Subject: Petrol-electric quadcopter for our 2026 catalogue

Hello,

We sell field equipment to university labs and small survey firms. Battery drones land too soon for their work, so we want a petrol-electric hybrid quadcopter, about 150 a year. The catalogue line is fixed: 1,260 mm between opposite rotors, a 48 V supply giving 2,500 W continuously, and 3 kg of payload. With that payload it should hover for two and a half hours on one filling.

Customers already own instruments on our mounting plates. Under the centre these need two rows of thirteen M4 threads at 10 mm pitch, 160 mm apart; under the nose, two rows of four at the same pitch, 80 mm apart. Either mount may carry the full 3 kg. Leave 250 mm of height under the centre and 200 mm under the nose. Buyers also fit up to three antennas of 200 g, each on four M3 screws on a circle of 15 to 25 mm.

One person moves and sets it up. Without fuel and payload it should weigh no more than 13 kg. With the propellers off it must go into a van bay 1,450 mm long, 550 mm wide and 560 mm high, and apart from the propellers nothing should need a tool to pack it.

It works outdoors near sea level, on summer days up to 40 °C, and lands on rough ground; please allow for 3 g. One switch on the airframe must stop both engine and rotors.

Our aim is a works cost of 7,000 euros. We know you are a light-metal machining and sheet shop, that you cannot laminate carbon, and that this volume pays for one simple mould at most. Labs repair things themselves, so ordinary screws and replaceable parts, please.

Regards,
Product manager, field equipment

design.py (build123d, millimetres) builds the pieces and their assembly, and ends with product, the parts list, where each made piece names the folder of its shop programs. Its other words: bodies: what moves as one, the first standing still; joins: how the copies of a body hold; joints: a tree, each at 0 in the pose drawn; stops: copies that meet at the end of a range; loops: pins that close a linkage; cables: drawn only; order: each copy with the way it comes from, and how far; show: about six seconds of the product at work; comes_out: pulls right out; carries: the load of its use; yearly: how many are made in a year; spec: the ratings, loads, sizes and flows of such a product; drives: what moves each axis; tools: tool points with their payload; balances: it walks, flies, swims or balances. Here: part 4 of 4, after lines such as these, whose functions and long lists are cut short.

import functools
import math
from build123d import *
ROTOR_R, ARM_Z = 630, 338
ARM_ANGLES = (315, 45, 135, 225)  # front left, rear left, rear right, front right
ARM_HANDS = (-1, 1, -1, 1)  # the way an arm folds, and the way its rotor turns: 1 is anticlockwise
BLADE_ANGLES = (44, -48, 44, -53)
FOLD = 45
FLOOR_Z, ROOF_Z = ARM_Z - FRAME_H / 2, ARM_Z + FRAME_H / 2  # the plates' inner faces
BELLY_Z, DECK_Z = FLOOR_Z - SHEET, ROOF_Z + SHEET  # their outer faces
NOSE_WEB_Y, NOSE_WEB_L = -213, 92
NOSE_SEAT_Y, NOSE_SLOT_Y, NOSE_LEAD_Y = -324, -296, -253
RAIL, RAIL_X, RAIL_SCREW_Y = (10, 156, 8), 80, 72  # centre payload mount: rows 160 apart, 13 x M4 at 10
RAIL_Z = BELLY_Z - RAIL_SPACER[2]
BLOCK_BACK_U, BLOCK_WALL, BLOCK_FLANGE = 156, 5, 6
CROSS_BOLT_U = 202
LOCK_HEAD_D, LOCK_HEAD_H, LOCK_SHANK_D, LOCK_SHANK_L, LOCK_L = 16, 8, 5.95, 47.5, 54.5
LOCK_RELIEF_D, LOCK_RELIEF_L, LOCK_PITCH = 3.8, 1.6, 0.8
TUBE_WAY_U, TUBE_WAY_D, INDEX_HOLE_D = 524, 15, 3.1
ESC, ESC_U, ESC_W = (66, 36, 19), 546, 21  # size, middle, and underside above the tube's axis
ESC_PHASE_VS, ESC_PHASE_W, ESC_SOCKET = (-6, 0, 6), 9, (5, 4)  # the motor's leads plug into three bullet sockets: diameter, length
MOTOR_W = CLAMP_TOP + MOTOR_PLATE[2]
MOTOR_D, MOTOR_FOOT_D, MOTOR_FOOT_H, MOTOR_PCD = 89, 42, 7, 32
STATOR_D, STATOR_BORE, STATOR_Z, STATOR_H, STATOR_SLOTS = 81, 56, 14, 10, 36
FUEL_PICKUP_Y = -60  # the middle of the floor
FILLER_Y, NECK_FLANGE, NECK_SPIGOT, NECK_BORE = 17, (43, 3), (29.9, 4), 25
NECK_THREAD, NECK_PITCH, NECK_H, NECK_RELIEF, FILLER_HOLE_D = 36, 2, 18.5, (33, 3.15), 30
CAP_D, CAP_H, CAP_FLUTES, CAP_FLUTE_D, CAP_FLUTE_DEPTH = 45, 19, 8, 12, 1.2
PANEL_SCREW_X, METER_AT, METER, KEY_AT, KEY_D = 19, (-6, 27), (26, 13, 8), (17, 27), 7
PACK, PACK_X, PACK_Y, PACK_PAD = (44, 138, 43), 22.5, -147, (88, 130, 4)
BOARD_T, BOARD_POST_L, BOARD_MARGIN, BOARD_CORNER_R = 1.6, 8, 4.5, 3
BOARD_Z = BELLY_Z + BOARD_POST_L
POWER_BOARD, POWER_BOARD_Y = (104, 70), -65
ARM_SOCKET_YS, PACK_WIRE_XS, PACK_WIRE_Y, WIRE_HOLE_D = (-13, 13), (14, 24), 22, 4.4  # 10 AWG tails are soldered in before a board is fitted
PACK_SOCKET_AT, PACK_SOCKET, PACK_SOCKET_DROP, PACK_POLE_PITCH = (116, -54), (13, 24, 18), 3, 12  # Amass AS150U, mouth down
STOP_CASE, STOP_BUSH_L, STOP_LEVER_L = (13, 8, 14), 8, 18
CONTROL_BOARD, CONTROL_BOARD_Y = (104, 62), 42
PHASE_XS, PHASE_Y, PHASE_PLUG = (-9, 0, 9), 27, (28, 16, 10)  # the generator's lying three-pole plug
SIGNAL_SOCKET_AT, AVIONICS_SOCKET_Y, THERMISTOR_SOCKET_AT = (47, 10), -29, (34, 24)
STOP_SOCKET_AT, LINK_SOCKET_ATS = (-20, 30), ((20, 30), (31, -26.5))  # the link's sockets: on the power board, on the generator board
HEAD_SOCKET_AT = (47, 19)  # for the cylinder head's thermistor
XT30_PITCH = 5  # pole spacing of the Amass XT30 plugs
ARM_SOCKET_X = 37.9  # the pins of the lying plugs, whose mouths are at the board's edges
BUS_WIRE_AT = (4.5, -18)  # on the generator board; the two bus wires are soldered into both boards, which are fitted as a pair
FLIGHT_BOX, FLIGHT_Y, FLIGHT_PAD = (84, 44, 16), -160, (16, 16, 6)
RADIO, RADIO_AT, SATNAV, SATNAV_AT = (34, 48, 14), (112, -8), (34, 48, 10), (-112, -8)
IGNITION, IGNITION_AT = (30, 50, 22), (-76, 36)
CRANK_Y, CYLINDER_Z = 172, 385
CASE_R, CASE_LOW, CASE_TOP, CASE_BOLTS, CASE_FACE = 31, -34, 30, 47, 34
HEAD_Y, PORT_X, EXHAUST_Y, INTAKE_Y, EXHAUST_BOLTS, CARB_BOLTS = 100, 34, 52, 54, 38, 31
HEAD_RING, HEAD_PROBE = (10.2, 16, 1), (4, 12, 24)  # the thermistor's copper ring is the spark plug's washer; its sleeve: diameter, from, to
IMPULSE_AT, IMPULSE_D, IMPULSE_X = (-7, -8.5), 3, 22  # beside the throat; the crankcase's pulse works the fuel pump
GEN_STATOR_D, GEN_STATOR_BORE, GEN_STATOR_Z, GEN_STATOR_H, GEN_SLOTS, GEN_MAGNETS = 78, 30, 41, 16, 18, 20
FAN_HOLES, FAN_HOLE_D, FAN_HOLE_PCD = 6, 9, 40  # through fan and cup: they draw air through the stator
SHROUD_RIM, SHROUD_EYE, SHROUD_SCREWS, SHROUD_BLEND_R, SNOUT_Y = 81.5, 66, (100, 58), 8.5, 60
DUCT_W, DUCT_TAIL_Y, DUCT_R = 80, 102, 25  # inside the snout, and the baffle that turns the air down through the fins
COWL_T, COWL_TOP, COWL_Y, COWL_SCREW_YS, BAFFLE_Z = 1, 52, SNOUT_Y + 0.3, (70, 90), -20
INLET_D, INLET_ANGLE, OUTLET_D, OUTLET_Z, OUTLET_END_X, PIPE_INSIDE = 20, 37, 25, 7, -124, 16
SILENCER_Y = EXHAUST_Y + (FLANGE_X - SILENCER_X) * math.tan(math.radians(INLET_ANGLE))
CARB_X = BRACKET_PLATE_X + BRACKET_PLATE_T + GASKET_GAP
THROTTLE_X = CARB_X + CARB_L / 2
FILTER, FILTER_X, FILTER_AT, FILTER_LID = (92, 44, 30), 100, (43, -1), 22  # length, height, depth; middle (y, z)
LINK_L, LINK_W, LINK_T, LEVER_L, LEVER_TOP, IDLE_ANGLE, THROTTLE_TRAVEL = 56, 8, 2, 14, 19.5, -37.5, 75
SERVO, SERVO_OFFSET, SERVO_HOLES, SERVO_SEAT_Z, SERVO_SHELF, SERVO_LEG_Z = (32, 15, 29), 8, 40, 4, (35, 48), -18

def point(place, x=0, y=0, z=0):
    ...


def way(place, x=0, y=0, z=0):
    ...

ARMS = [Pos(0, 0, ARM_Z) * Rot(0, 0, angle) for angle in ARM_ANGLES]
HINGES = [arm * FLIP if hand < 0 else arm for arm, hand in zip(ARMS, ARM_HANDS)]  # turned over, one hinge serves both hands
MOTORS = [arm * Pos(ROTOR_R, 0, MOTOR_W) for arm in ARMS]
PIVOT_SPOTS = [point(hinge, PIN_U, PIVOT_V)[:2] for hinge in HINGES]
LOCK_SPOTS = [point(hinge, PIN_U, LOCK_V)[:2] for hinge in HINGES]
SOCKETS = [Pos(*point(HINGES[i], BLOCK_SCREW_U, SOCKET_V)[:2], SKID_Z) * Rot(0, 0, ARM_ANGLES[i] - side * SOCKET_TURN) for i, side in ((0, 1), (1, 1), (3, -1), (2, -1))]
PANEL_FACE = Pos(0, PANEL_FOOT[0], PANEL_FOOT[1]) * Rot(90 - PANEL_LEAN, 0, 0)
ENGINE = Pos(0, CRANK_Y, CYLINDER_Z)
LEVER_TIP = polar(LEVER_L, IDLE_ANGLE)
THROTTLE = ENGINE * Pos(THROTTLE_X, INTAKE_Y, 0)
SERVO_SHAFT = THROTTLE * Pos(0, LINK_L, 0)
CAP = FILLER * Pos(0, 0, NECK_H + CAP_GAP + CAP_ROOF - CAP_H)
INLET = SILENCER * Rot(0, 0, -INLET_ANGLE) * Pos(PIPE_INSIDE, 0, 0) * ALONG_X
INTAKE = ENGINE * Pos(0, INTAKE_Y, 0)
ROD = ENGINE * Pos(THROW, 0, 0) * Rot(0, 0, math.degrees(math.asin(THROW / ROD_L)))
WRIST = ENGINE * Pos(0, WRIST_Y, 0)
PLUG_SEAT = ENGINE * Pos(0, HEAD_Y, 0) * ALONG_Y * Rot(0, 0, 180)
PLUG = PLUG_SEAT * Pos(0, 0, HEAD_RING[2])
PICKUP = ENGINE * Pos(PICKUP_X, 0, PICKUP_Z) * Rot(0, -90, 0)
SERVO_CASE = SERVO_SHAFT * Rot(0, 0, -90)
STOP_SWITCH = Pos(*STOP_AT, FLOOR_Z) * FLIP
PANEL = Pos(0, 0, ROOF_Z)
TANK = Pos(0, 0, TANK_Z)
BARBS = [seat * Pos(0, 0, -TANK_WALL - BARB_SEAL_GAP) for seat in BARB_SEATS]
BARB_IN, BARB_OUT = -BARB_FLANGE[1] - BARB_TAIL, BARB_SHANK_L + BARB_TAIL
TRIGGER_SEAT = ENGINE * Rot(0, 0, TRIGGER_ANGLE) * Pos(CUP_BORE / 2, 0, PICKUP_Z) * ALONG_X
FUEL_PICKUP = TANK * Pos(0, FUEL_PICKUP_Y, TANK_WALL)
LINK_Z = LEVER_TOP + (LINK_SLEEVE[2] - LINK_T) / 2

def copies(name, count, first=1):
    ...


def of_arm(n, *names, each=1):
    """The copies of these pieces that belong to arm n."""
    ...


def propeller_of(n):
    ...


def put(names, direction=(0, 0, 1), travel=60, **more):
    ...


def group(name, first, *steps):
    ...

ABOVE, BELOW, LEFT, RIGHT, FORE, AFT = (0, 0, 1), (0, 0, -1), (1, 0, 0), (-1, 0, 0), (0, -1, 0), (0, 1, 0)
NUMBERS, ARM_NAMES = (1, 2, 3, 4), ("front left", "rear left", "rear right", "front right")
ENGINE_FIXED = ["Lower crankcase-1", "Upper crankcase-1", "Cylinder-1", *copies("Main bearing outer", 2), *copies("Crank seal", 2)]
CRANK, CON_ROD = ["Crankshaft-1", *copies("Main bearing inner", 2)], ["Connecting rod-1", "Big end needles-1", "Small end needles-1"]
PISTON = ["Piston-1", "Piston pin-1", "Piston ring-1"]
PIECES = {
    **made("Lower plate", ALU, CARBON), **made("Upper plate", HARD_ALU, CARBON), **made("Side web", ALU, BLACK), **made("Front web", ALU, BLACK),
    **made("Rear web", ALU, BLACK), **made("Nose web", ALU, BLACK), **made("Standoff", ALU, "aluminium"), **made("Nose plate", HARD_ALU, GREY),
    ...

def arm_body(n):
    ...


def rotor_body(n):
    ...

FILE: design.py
def arm_joins(n):
    pairs = [("Arm tube", "Arm root", "glue"), ("Tube plug", "Arm tube", "press"), ("Motor stator", "Motor base", "glue"),
             ("Motor rotor", "Motor bell", "glue"), ("Motor shaft", "Motor bell", "press"), ("Controller strap", "Arm tube", "tie"), ("Controller strap", "Speed controller", "tie"),
             ("Controller saddle", "Speed controller", "glue"), ("End screw", "Motor shaft", "glue")]
    return [*[[f"{a}-{n}", f"{b}-{n}", how] for a, b, how in pairs], *[[screw, f"Motor bell-{n}", "glue"] for screw in of_arm(n, "Propeller screw", each=4)],
            [f"Friction washer-{n}", "Upper plate-1", "glue"], *[[clamp, f"Arm tube-{n}", "clamp"] for clamp in of_arm(n, "Motor clamp", each=2)],
            *[[bearing, f"Motor base-{n}", "press"] for bearing in of_arm(n, "Motor bearing outer", each=2)],
            *[[bearing, f"Motor shaft-{n}", "press"] for bearing in of_arm(n, "Motor bearing inner", each=2)]]


LOCK_OUT = (LOCK_L + 1) / LOCK_PITCH * 360


def stowed(n):
    """The rotor's angle at which the blades lie along the arm."""
    return ARM_HANDS[n - 1] * (ARM_ANGLES[n - 1] - BLADE_ANGLES[n - 1]) % 180


def arm_joints(n):
    name, hand = ARM_NAMES[n - 1], ARM_HANDS[n - 1]
    return [{"name": f"{name} lock", "type": "screw", "on": "frame", "moves": f"{name} lock screw", "at": [*LOCK_SPOTS[n - 1], DECK_Z], "axis": ABOVE,
             "pitch": LOCK_PITCH, "range": [0, LOCK_OUT], "comes_out": True, "holds_by": [f"Friction washer-{n}", f"Lock screw-{n}"]},
            # in flight the lock screw holds the arm open; with that out, the pinched washers hold it at any angle
            {"name": f"{name} fold", "type": "hinge", "on": "frame", "moves": f"{name} arm", "at": [*PIVOT_SPOTS[n - 1], ARM_Z], "axis": [0, 0, hand],
             "range": [0, FOLD], "after": {f"{name} lock": LOCK_OUT, f"{name} rotor": stowed(n)}, "holds_by": [f"Pivot washer-{2 * n}", f"Arm root-{n}"]},
            {"name": f"{name} rotor", "type": "hinge", "on": f"{name} arm", "moves": f"{name} propeller", "at": point(MOTORS[n - 1]), "axis": [0, 0, hand]}]


def arm_steps(n):
    """One arm, built aside with its hinge and motor."""
    out, side = way(ARMS[n - 1], 1), way(ARMS[n - 1], 0, 1)
    outer, inner = of_arm(n, "Motor bearing outer", each=2), of_arm(n, "Motor bearing inner", each=2)
    return [
        group(f"bell {n}", f"Motor bell-{n}", put(f"Motor shaft-{n}"), put(f"Motor rotor-{n}", BELOW)),
        group(f"motor {n}", f"Motor base-{n}", put([outer[1], inner[1]], BELOW), put(of_arm(n, "Outer spacer", "Inner spacer"), BELOW), put([outer[0], inner[0]], BELOW),
              put(f"Motor stator-{n}"), put(f"@bell {n}"), put(f"End washer-{n}", BELOW), put(f"End screw-{n}", BELOW)),
        group(f"pod {n}", f"Motor plate-{n}", put(of_arm(n, "Motor clamp", each=2), BELOW), put(of_arm(n, "Plate screw", each=4)), put(f"@motor {n}"),
              put(of_arm(n, "Motor screw", each=4), BELOW, 90)),
        group(f"arm {n}", f"Arm root-{n}", put(f"Arm tube-{n}", out), put(f"Cross bolt-{n}"), put(f"Cross bolt nut-{n}", BELOW),
              put(f"Hinge block-{n}", way(ARMS[n - 1], -1)), put(of_arm(n, "Pivot washer", each=2), way(HINGES[n - 1], 0, 1)), put(f"Pivot pin-{n}"),
              *[put(spring, BELOW) for spring in of_arm(n, "Pivot spring", each=2)], put(f"Pivot nut-{n}", BELOW),
              put(f"@pod {n}", out, 110), put([f"Index screw-{n}", *of_arm(n, "Pinch screw", each=2)], side), put(f"Tube plug-{n}", out),
              put(f"Controller saddle-{n}"), put(f"Speed controller-{n}"), {"put": [f"Controller strap-{n}"], "in_place": "wound"})]


def skid_steps(name, first):
    return group(name, f"{name}-1", *[step for k in (first, first + 1) for step in (put(f"Skid socket-{k}", way(SOCKETS[k - 1], -1), 36), put(f"Skid bolt-{k}", way(SOCKETS[k - 1], 0, 1), 40))])


def barb_steps(k):
    """A barb, with its seal and its inner hose on, is drawn on a wire through the neck and out through its hole."""
    out = Vector(way(BARBS[k - 1], 0, 0, 1))
    middle = Vector(point(BARBS[k - 1], 0, 0, (BARB_IN + BARB_OUT) / 2)) - 25 * out
    return [group(f"barb {k}", f"Fuel barb-{k}", put(f"Barb seal-{k}", out, 30)),
            {"put": [f"@barb {k}"], "path": [list(-25 * out), [-middle.X, FILLER_Y - middle.Y, 0], [0, 0, 100]]}, put(f"Barb nut-{k}", out, 30)]


ORDER = [
    {"put": ["Lower plate-1"]}, put(copies("Lock nut", 4) + copies("Board post", 8), BELOW, 20), put(copies("Tray nut", 4)),
    put(copies("Standoff", 6) + copies("Engine bracket", 2) + ["Heat sink-1"]), put(copies("Standoff screw", 6) + copies("Bracket screw", 6) + copies("Sink screw", 2), BELOW),
    put(copies("Rail spacer", 4), BELOW), put(copies("Payload rail", 2), BELOW), put(copies("Rail screw", 4)), put("Stop switch-1"), put("Switch nut-1", BELOW),
    *[step for n in NUMBERS for step in (*arm_steps(n), put(f"@arm {n}"))], put(copies("Block screw", 4), BELOW),
    skid_steps("Left skid", 1), skid_steps("Right skid", 3), put("@Left skid", BELOW), put("@Right skid", BELOW), put(copies("Socket screw", 8), BELOW),
    put("Thermal pad-1"), put(["Power board-1", "Generator board-1"]), put(copies("Board screw", 8)), put(copies("Pack socket", 2)), put(copies("Pack socket screw", 4), BELOW),
    put(copies("Damping pad", 4) + ["Radio-1", "Satellite receiver-1", "Ignition unit-1"]), put("Flight controller-1"),
    put(copies("Side web", 2) + copies("Front web", 2) + copies("Rear web", 2) + ["Nose web-1"]), put([*copies("Web grommet", 2), "Nose grommet-1"], AFT, 10),
    group("panel", "Nose panel-1", put(["Voltmeter-1", "Start key-1"], way(PANEL_FACE, 0, 0, 1), 20)),
    group("deck", "Upper plate-1", put(["Nose plate-1", *copies("Antenna tab", 2)], BELOW), put("Heat shield-1"), put(copies("Deck screw", 10)), put(copies("Deck nut", 10), BELOW),
          put(copies("Tank pad", 2) + copies("Friction washer", 4))),
    # the blocks' screws are tightened last, with the lock screws in their nuts
    put("@deck"), put(copies("Block screw", 12, 5) + copies("Standoff screw", 6, 7) + copies("Bracket screw", 4, 7)), put(copies("Lock screw", 4)),
    group("silencer", "Silencer top-1", put("Silencer baffle-1", BELOW), put("Silencer barrel-1", BELOW), put("Silencer cone-1", BELOW), put("Inlet pipe-1", way(INLET, 0, 0, 1)),
          put("Outlet pipe-1", RIGHT), put(["Exhaust flange-1", "Silencer stay-1"], LEFT)),
    group("cowl", "Cylinder baffle-1", put("Cylinder cowl-1")),
    group("flywheel", "Generator cup-1", put("Generator rotor-1", BELOW), put("Trigger magnet-1", way(TRIGGER_SEAT, 0, 0, 1), 10), put("Cooling fan-1"), put(copies("Fan screw", 3))),
    group("throttle drive", "Servo bracket-1", put(["Throttle servo-1", "Servo horn-1"]), put("Nut plate-1", BELOW), put(copies("Servo screw", 2))),
    group("cradle", "Engine cradle-1", put("Stay nut-1", BELOW), put(copies("Engine mount", 4), BELOW), put(copies("Mount nut", 4))),
    group("power unit", ENGINE_FIXED + CRANK + CON_ROD + PISTON, put("Head thermistor-1", AFT), put("Spark plug-1", AFT),
          put("Generator base-1"), put(copies("Case screw", 4, 5)), put("Generator stator-1"),
          put("Crank key-1", LEFT), put("@flywheel"), put("Crank nut-1"), put("Fan shroud-1"), put(copies("Shroud screw", 4), BELOW),
          put("Fan grille-1"), put(copies("Grille screw", 3)), put("Ignition pickup-1", RIGHT),
          put("@cowl", ABOVE, 80), put(copies("Cowl screw", 2)), put("Exhaust gasket-1", RIGHT), put("@silencer", RIGHT), put(copies("Exhaust bolt", 2), RIGHT),
          put("Intake gasket-1", LEFT), put("Heat spacer-1", LEFT), put("Intake gasket-2", LEFT), put("@throttle drive", LEFT), put("Intake gasket-3", LEFT),
          put(["Carburettor-1", "Throttle shaft-1"], LEFT), put("Filter housing-1", LEFT),
          put(copies("Carburettor screw", 2), LEFT, 100), put("Filter foam-1", LEFT), put("Filter lid-1", LEFT), put("Filter screw-1", LEFT),
          put("Throttle link-1"), put(copies("Link sleeve", 2)), put(copies("Link screw", 2)), put("Plug cap-1", AFT), put("@cradle", BELOW), put(copies("Case screw", 4), BELOW),
          put("Stay screw-1")),
    put("@power unit", ABOVE, 120), put(copies("Mount screw", 4), BELOW),
    group("tank", "Tank-1", put("Filler neck-1"), put(copies("Tank foot", 4), BELOW), put(copies("Foot insert", 4), BELOW),
          *barb_steps(1), *barb_steps(2), {"put": ["Fuel pickup-1"], "path": [[0, FILLER_Y - FUEL_PICKUP_Y, 10], [0, 0, 140]]}),
    put("@tank", ABOVE, 100), put(copies("Tank screw", 4), BELOW, 70),
    group("cap", "Filler cap-1", put("Tank grommet-1"), put("Cap vent-1"), put("Cap gasket-1", BELOW)), put("@cap"),
    put("@panel", FORE), put(copies("Panel screw", 2), BELOW), put("Toe screw-1"), put("Toe nut-1", BELOW),
    group("tray", "Battery tray-1", put(copies("Payload nut", 8)), put("Pack pad-1")), put("@tray", BELOW), put(copies("Tray screw", 4), BELOW),
    put(copies("Battery", 2), FORE, 160), {"put": copies("Battery strap", 2), "in_place": "wound"},
    put([propeller_of(n) for n in NUMBERS]), put(copies("Propeller cap", 4)), put(copies("Propeller screw", 16)),
]

RED, DARK, YELLOW, BLUE = "red rubber", "black rubber", "yellow rubber", "#58a8d8 rubber"
BOARD_TOP = BOARD_Z + BOARD_T
FLIGHT_PORT_Y, FLIGHT_PORT_Z = FLIGHT_Y + FLIGHT_BOX[1] / 2, FLOOR_Z + FLIGHT_PAD[2] + FLIGHT_BOX[2] / 2


def lead(d, finish, start, *stations, end, bodies=()):
    """A cable through these points. start and end are its directions at the terminals; bodies names what carries its last points."""
    spots = [Vector(spot) for spot in stations]
    ways = [Vector(start), *[(b - a).normalized() + (c - b).normalized() for a, b, c in zip(spots, spots[1:], spots[2:])], Vector(end)]
    carriers = ["frame"] * (len(spots) - len(bodies)) + list(bodies)
    return {"d": d, "finish": finish, "through": [[body, list(spot), list(along.normalized())] for body, spot, along in zip(carriers, spots, ways)]}


def arm_leads(n):
    """Supply pair and signal lead, with a loop that the fold draws out, through hinge and tube to the speed controller, and three phases on to the motor."""
    arm, body = ARMS[n - 1], f"{ARM_NAMES[n - 1]} arm"
    side, front = math.copysign(1, point(arm, 1)[0]), point(arm, 1)[1] < 0
    socket_y = POWER_BOARD_Y + ARM_SOCKET_YS[0 if front else 1]

    def along(v, w, rise_u, rise_v):
        return [point(arm, BLOCK_BACK_U + 4, v, w - 4), point(arm, CROSS_BOLT_U, v, w), point(arm, CROSS_BOLT_U + 60, v, w - 2), point(arm, TUBE_WAY_U - 70, v, w - 4),
                point(arm, TUBE_WAY_U + rise_u - 18, rise_v, w - 6), point(arm, TUBE_WAY_U + rise_u, rise_v, ESC_W - 7), point(arm, TUBE_WAY_U + rise_u, rise_v, ESC_W)]

    def loop(shift):
        if front:
            return [(side * x, y + shift, z) for x, y, z in ((70, -75, 330), (81, -80, 356), (91, -89, 357), (100, -103, 335))]
        return [(side * (x - shift), y, z) for x, y, z in ((80, -30, 332), (94, 8, 344), (114, 35, 346), (100, 56, 346), (84, 76, 343), (90, 94, 336))]

    leads = []
    for pole, finish in ((1, DARK), (-1, RED)):
        shift = pole * side * XT30_PITCH / 2
        leads.append(lead(3.5, finish, (side, 0, 0), *[(side * x, socket_y + shift, BOARD_TOP + 2.5) for x in (ARM_SOCKET_X, POWER_BOARD[0] / 2 + 3)], *loop(shift),
                          *along(pole * 5, -2, 1.5, pole * 2.2), end=ABOVE, bodies=[body] * 6))
    approach = [(side * 42, -108, 333), (side * 54, -90, 332), *loop(-6.5)] if front else [(side * 34, -112, 344), (side * 62, -60, 359), *[(x, y, z + 6) for x, y, z in loop(0)[1:]]]
    leads.append(lead(2, BLUE, AFT, (side * (36 if front else 28), FLIGHT_PORT_Y, FLIGHT_PORT_Z), *approach, *along(-side * 4.5, 4, -3, 0), end=ABOVE, bodies=[body] * 6))
    for v in ESC_PHASE_VS:
        leads.append(lead(2.6, DARK, way(arm, 1), point(arm, ESC_U + ESC[0] / 2 + ESC_SOCKET[1], v, ESC_W + ESC_PHASE_W), point(arm, ROTOR_R - 35.5, v, MOTOR_W + MOTOR_FOOT_H - 1),
                          point(arm, ROTOR_R - 35.5, v, MOTOR_W + STATOR_Z - 2.5), end=ABOVE, bodies=[body] * 3))
    return leads


def on_power_board(x, y):
    return x, POWER_BOARD_Y + y, BOARD_TOP


def on_generator_board(x, y):
    return x, CONTROL_BOARD_Y + y, BOARD_TOP


def signal_socket(side, end):
    return on_generator_board(side * SIGNAL_SOCKET_AT[0], end * SIGNAL_SOCKET_AT[1])


def pack_leads(side):
    """A pack's own pair to its socket, and the socket's tails and thermistor lead to the power board."""
    (x, y), mouth = PACK_SOCKET_AT, FLOOR_Z - PACK_SOCKET_DROP
    back, leads = mouth + PACK_SOCKET[2], []
    for end, hole_x, finish in zip((-1, 1), PACK_WIRE_XS, (DARK, RED)[::side]):
        pole_y, hole = y + end * PACK_POLE_PITCH / 2, on_power_board(side * hole_x, PACK_WIRE_Y)
        leads += [lead(5, finish, (side, 0, 0), (side * (PACK_X + PACK[0] / 2), -84, 276 + 3 * end), (side * 98, pole_y - 18, 278 + 3 * end), (side * x, pole_y, mouth), end=ABOVE),
                  lead(5, finish, ABOVE, (side * x, pole_y, back), (side * (x - 16), pole_y, 350), (side * (hole_x + 16), pole_y + 7, 346), hole, end=BELOW)]
    return [*leads, lead(1.6, YELLOW, ABOVE, (side * x, y, back), (side * (x - 12), y, 340), (side * 46, y + 8, 337),
                         on_power_board(side * THERMISTOR_SOCKET_AT[0], THERMISTOR_SOCKET_AT[1]), end=BELOW)]


SERVO_WAY = [signal_socket(1, 1), (52, 68, 343), (68, 112, 338), (76, 175, 338), (78, 250, 345), point(SERVO_CASE, SERVO_OFFSET + 4, 0, SERVO_SEAT_Z + 9 - SERVO[2])]

# Rails
#   48 V bus, 52 A, 60 A peak: generator stator -> three 10 AWG phases, three-pole 60 A plug -> shunts and bridge on the generator board
#     -> two 10 AWG wires, soldered at both ends -> power board.
#     Two 6S packs back it up, 112 A at most, and start the engine: anti-spark AS150U, 10 AWG -> power board, in series through a 125 A fuse
#     and a shunt. The generator board reads that shunt and the packs' thermistors through the link, and holds the charge to 8 A.
#     Each rotor motor, 12 A in hover and 28 A peak: power board -> XT30, 14 AWG through hinge and tube -> speed controller -> three phases.
#   5 V avionics, 3 A: fused step-down on the power board -> flight controller -> radio, satellite receiver and the four throttle signals.
#   5 V engine, 3 A: its own fused step-down on the generator board -> throttle servo, ignition unit (with its Hall pickup and plug lead), logic.
#   Nose panel: voltmeter and start key go to the generator board.
#   Stop: the stop switch shuts all three step-downs off by wire, and with them the spark, the bridge and the throttle signals.
#     In flight one radio switch disarms the speed controllers, and another cuts the ignition. Over 52 V a comparator cuts it too.
#   Overheating: head thermistor -> comparator on the generator board. Over 240 C the controller eases the throttle, so that the packs take
#     a share, and asks the flight controller to land.
#   The antennas are the buyer's: their three seats stay empty.
#   Most thin leads are drawn as one, and hold all the cores of their plug
CABLES = [
    *[cable for n in NUMBERS for cable in arm_leads(n)], *pack_leads(1), *pack_leads(-1),
    *[lead(5, finish, ABOVE, on_generator_board(pole * BUS_WIRE_AT[0], BUS_WIRE_AT[1]), *[(pole * BUS_WIRE_AT[0], y, 344) for y in (8, -27)],
           on_power_board(pole * BUS_WIRE_AT[0], PACK_WIRE_Y), end=BELOW) for pole, finish in ((1, RED), (-1, DARK))],
    *[lead(5, finish, AFT, (x, CONTROL_BOARD_Y + PHASE_Y + PHASE_PLUG[1], BOARD_TOP + PHASE_PLUG[2] / 2), (x, 112, 336), (x * 0.8, 125, 366), (x * 0.7, 132, 398),
           (x * 0.6, 140, CYLINDER_Z + GEN_STATOR_Z - 3), end=(0, 0.45, 1)) for x, finish in zip(PHASE_XS, (RED, YELLOW, DARK))],
    lead(3, RED, ABOVE, on_power_board(0, AVIONICS_SOCKET_Y), (0, -107, 340), (0, -124, 335), (0, FLIGHT_PORT_Y, FLIGHT_PORT_Z), end=FORE),
    lead(2.5, BLUE, ABOVE, on_power_board(*LINK_SOCKET_ATS[0]), (22, -22, 340), (29, 2, 340), on_generator_board(*LINK_SOCKET_ATS[1]), end=BELOW),
    lead(2, RED, ABOVE, point(STOP_SWITCH, 0, 0, -STOP_CASE[2]), (-134, -8, 342), (-90, -24, 345), (-36, -31, 341), on_power_board(*STOP_SOCKET_AT), end=BELOW),
    *[lead(2.5, DARK, (side, 0, 0), (side * FLIGHT_BOX[0] / 2, FLIGHT_Y + 8, FLIGHT_PORT_Z), (side * 60, -131, 325), (side * 70, -100, 321), (side * 78, -44, 320),
           (x - side * size[0] / 2, y - 14, FLOOR_Z + 6), end=(side, 0, 0)) for side, (x, y), size in ((1, RADIO_AT, RADIO), (-1, SATNAV_AT, SATNAV))],
    lead(2.5, BLUE, AFT, (16, FLIGHT_PORT_Y, FLIGHT_PORT_Z), (18, -108, 349), (34, -20, 353), (46, 16, 349), signal_socket(1, -1), end=BELOW),
    *[lead(1.2, finish, ABOVE, *[Vector(spot) + Vector(shift, 0, 0) for spot in SERVO_WAY], end=ABOVE) for shift, finish in ((-1.3, DARK), (0, RED), (1.3, YELLOW))],
    lead(1.6, DARK, ABOVE, on_generator_board(*HEAD_SOCKET_AT), (58, 72, 335), (72, 112, 334), (70, 215, 336), (56, 262, 340), (16, 274, 347),
         point(PLUG_SEAT, 0, -HEAD_PROBE[2], (HEAD_PROBE[0] + HEAD_RING[2]) / 2), end=ABOVE),
    lead(2, RED, ABOVE, signal_socket(-1, 1), (-48, 52, 338), (-58, 52, 349), (-68, 52, FLOOR_Z + IGNITION[2]), end=BELOW),
    lead(5, DARK, AFT, (-78, IGNITION_AT[1] + IGNITION[1] / 2, 328), (-74, 112, 335), (-64, 160, 339), (-36, 194, 340), (-10, 236, 340), (0, 282, 344), point(PLUG, 0, -16, 31), end=ABOVE),
    lead(2, RED, AFT, (-68, IGNITION_AT[1] + IGNITION[1] / 2, 332), (-64, 112, 341), (-56, 166, 352), (-60, 196, 392), (-73, 184, 422), point(PICKUP, 0, 0, 5), end=LEFT),
    lead(2, RED, ABOVE, signal_socket(-1, -1), (-44, 16, 349), (-28, -90, 353), (-24, -180, 351), (-1.5, NOSE_WEB_Y, 348), (-2, -242, 348), (-2, NOSE_LEAD_Y, ROOF_Z), (-2, NOSE_LEAD_Y, 380), end=ABOVE),
    lead(1.2, BLUE, ABOVE, Vector(signal_socket(-1, -1)) + Vector(0, -3, 0), (-41, 13, 349), (-25, -90, 353), (-21, -180, 351), (1.5, NOSE_WEB_Y, 348), (2, -242, 348), (2, NOSE_LEAD_Y, ROOF_Z),
         (2.5, NOSE_LEAD_Y, 373), point(PANEL * PANEL_FACE, 9, 18, -7.5), point(PANEL * PANEL_FACE, KEY_AT[0] - 2, KEY_AT[1] - 3, -7), end=way(PANEL_FACE, 0.5, 1, 0)),
    # fuel hoses, wired onto their barbs: pickup to the tank's barb, long enough to reach the nose; on to the carburettor; and back from the primer
    lead(5, YELLOW, ABOVE, point(FUEL_PICKUP, 0, 0, 20), (-16, -44, 411), (-34, 4, 394), (4, 30, 384), (62, 20, 396), point(BARBS[1], 0, 0, BARB_IN), end=way(BARBS[1], 0, 0, 1)),
    *[lead(d, finish, way(barb, 0, 0, 1), point(barb, 0, 0, BARB_OUT), (THROTTLE_X + x - 4, 104, 458), (THROTTLE_X + x, 150, 398), point(THROTTLE, x, -CARB_BOLTS / 2 - 14, -6), end=AFT)
      for d, finish, barb, x in ((4, BLUE, BARBS[0], -8), (5, YELLOW, BARBS[1], 8))],
]

ALL_ROTORS = [f"{name} rotor" for name in ARM_NAMES]

product = {
    "name": "Hybrid-power quadcopter, 1260 mm",
    "yearly": 150,
    "pieces": PIECES,
    "bodies": {
        "frame": ["Lower plate-1"],
        **{f"{name} arm": arm_body(n) for n, name in zip(NUMBERS, ARM_NAMES)},
        **{f"{name} propeller": rotor_body(n) for n, name in zip(NUMBERS, ARM_NAMES)},
        **{f"{name} lock screw": [f"Lock screw-{n}"] for n, name in zip(NUMBERS, ARM_NAMES)},
        "crank": [*CRANK, "Crank key-1", "Crank nut-1", "Generator cup-1", "Generator rotor-1", "Trigger magnet-1", "Cooling fan-1", *copies("Fan screw", 3)],
        "rod": CON_ROD, "piston": PISTON,
        "horn": ["Servo horn-1", "Link screw-2", "Link sleeve-2"], "link": ["Throttle link-1"], "butterfly": ["Throttle shaft-1", "Link screw-1", "Link sleeve-1"],
        "cap": ["Filler cap-1", "Tank grommet-1", "Cap vent-1", "Cap gasket-1"],
    },

    "joins": [
        # "glue" on a screw or nut is thread locker; it is listed for what turns, and all other threads in metal get it too
        *[join for n in NUMBERS for join in arm_joins(n)], ["Crank nut-1", "Crankshaft-1", "glue"], *[[screw, "Generator cup-1", "glue"] for screw in copies("Fan screw", 3)],
        ["Link screw-1", "Throttle shaft-1", "glue"], ["Link screw-2", "Servo horn-1", "glue"],
        # these nuts and posts are clinched: the sheet flows into a groove of their shank
        *[[nut, "Lower plate-1", "press"] for nut in copies("Lock nut", 4) + copies("Board post", 8) + copies("Tray nut", 4)],
        *[[nut, "Battery tray-1", "press"] for nut in copies("Payload nut", 8)], ["Stay nut-1", "Engine cradle-1", "press"],
        *[[stuck, "Lower plate-1", "glue"] for stuck in (*copies("Damping pad", 4), "Radio-1", "Satellite receiver-1", "Ignition unit-1")],  # adhesive tape
        *[[pad, "Flight controller-1", "glue"] for pad in copies("Damping pad", 4)], *[[pad, "Upper plate-1", "glue"] for pad in copies("Tank pad", 2)],
        ["Pack pad-1", "Battery tray-1", "glue"], ["Thermal pad-1", "Heat sink-1", "glue"],
        *[[f"Battery strap-{k}", held, "tie"] for k in (1, 2) for held in (f"Battery-{k}", "Battery tray-1")],  # all straps close by hook and loop
        *[[fitting, "Tank-1", "weld"] for fitting in ("Filler neck-1", *copies("Tank foot", 4))],  # spin-welded
        ["Tank grommet-1", "Filler cap-1", "press"], ["Tank grommet-1", "Cap vent-1", "press"], *[[f"Foot insert-{k}", f"Tank foot-{k}", "press"] for k in NUMBERS],
        ["Fuel pickup-1", "Tank-1", "rests"],  # it hangs on its hose and follows the fuel
        *[[f"Web grommet-{k}", f"Rear web-{k}", "snap"] for k in (1, 2)], ["Nose grommet-1", "Nose web-1", "snap"],
        ["Voltmeter-1", "Nose panel-1", "glue"], ["Start key-1", "Nose panel-1", "glue"], ["Ignition pickup-1", "Fan shroud-1", "glue"],
        ["Generator stator-1", "Generator base-1", "glue"], ["Generator rotor-1", "Generator cup-1", "glue"], ["Trigger magnet-1", "Generator cup-1", "glue"],  # retaining compound for 200 C
        ["Plug cap-1", "Spark plug-1", "press"],
        *[[a, b, "weld"] for a, b in (("Silencer cone-1", "Silencer barrel-1"), ("Silencer top-1", "Silencer barrel-1"), ("Inlet pipe-1", "Silencer top-1"),
                                      ("Outlet pipe-1", "Silencer top-1"), ("Exhaust flange-1", "Inlet pipe-1"), ("Silencer baffle-1", "Silencer top-1"),
                                      ("Silencer stay-1", "Silencer barrel-1"), ("Cylinder baffle-1", "Cylinder cowl-1"))],  # TIG
    ],
    "joints": [
        *[joint for n in NUMBERS for joint in arm_joints(n)],
        {"name": "crankshaft", "type": "hinge", "on": "frame", "moves": "crank", "at": point(ENGINE), "axis": BELOW},
        {"name": "big end", "type": "hinge", "on": "crank", "moves": "rod", "at": point(ROD), "axis": ABOVE},
        {"name": "stroke", "type": "slide", "on": "frame", "moves": "piston", "at": point(WRIST), "axis": AFT},
        {"name": "throttle servo", "type": "hinge", "on": "frame", "moves": "horn", "at": point(SERVO_SHAFT, 0, 0, LEVER_TOP), "axis": ABOVE, "range": [0, THROTTLE_TRAVEL]},
        {"name": "link pin", "type": "hinge", "on": "horn", "moves": "link", "at": point(SERVO_SHAFT, *LEVER_TIP, LINK_Z + LINK_T / 2), "axis": ABOVE},
        {"name": "throttle", "type": "hinge", "on": "frame", "moves": "butterfly", "at": point(THROTTLE), "axis": ABOVE},
        {"name": "filler cap", "type": "screw", "on": "frame", "moves": "cap", "at": point(CAP), "axis": ABOVE, "pitch": NECK_PITCH, "range": [0, 360 * CAP_H / NECK_PITCH], "comes_out": True},
    ],
    "stops": [{"joint": f"{name} fold", "at": angle, "between": [f"Arm root-{n}", f"Hinge block-{n}"]} for n, name in zip(NUMBERS, ARM_NAMES) for angle in (0, FOLD)],
    "loops": [{"between": ["rod", "piston"], "at": point(WRIST), "axis": ABOVE},
              {"between": ["link", "butterfly"], "at": point(THROTTLE, *LEVER_TIP, LINK_Z + LINK_T / 2), "axis": ABOVE}],
    "drives": [
        *[{"joint": f"{name} rotor", "by": [f"Motor stator-{n}", f"Motor rotor-{n}"], "rated": 1.8, "peak": 2.85, "speed": 22800, "brake": False} for n, name in zip(NUMBERS, ARM_NAMES)],
        # the generator drives the crank only to start it; then the piston drives the crank, and the generator is its load
        {"joint": "crankshaft", "by": ["Generator stator-1", "Generator rotor-1"], "rated": 3.6, "peak": 4.2, "speed": 43200, "brake": False},
        {"joint": "throttle servo", "by": ["Throttle servo-1", "Servo horn-1"], "rated": 0.2, "peak": 0.5, "speed": 400, "brake": False},
    ],
    "tools": [{"on": "Payload rail-1", "at": [0, 0, RAIL_Z - RAIL[2]], "payload_kg": 3}],
    "carries": [{"on": copies("Payload rail", 2), "newtons": 30}, {"on": ["Tank-1"], "newtons": 48}],  # 3 kg of payload, 6.5 litres of petrol
    "balances": True,
    "cables": CABLES,
    "order": ORDER,
    "show": [
        {"move": {"crankshaft": 720, "throttle servo": 20}, "seconds": 0.6},
        {"move": {"crankshaft": 1800, "throttle servo": THROTTLE_TRAVEL, **dict.fromkeys(ALL_ROTORS, 540)}, "seconds": 1},
        {"move": {"crankshaft": 4680, **dict.fromkeys(ALL_ROTORS, 1980)}, "seconds": 2, "steady": True},
        {"move": {"crankshaft": 5400, "throttle servo": 0, **{rotor: 2160 + stowed(n) for n, rotor in zip(NUMBERS, ALL_ROTORS)}}, "seconds": 0.8},
        {"move": {f"{name} lock": LOCK_OUT for name in ARM_NAMES}, "seconds": 0.6},
        {"move": {f"{name} fold": FOLD for name in ARM_NAMES}, "seconds": 1.2},
    ],
    "spec": {"grams": 11100, "size": [None, None, 500], "volts": 48, "watts": 2500, "flows": [
        {"of": "air", "in": point(INTAKE, FILTER_X), "out": point(INTAKE, PORT_X - 5), "open": {"throttle servo": THROTTLE_TRAVEL}, "bore": 3},
        {"of": "exhaust gas", "in": point(ENGINE, 5 - PORT_X, EXHAUST_Y), "out": point(ENGINE, OUTLET_END_X + 2, SILENCER_Y, OUTLET_Z), "bore": 8},
        {"of": "petrol", "in": point(TANK, 0, 0, 40), "out": point(BARBS[1], 0, 0, BARB_OUT - 1), "bore": 1.5},
        # the fuel pump's pulse, and the cooling air
        {"of": "air", "in": point(ENGINE, IMPULSE_X, CASE_FACE - 10, IMPULSE_AT[1]), "out": point(INTAKE, CARB_X + 3, *IMPULSE_AT), "bore": 2},
        {"of": "air", "in": point(ENGINE, 0, -FAN_HOLE_PCD / 2, SHROUD_RIM - 1), "out": point(ENGINE, DUCT_W / 4, COWL_SCREW_YS[0], COWL_TOP - 10), "bore": 8}]},
}
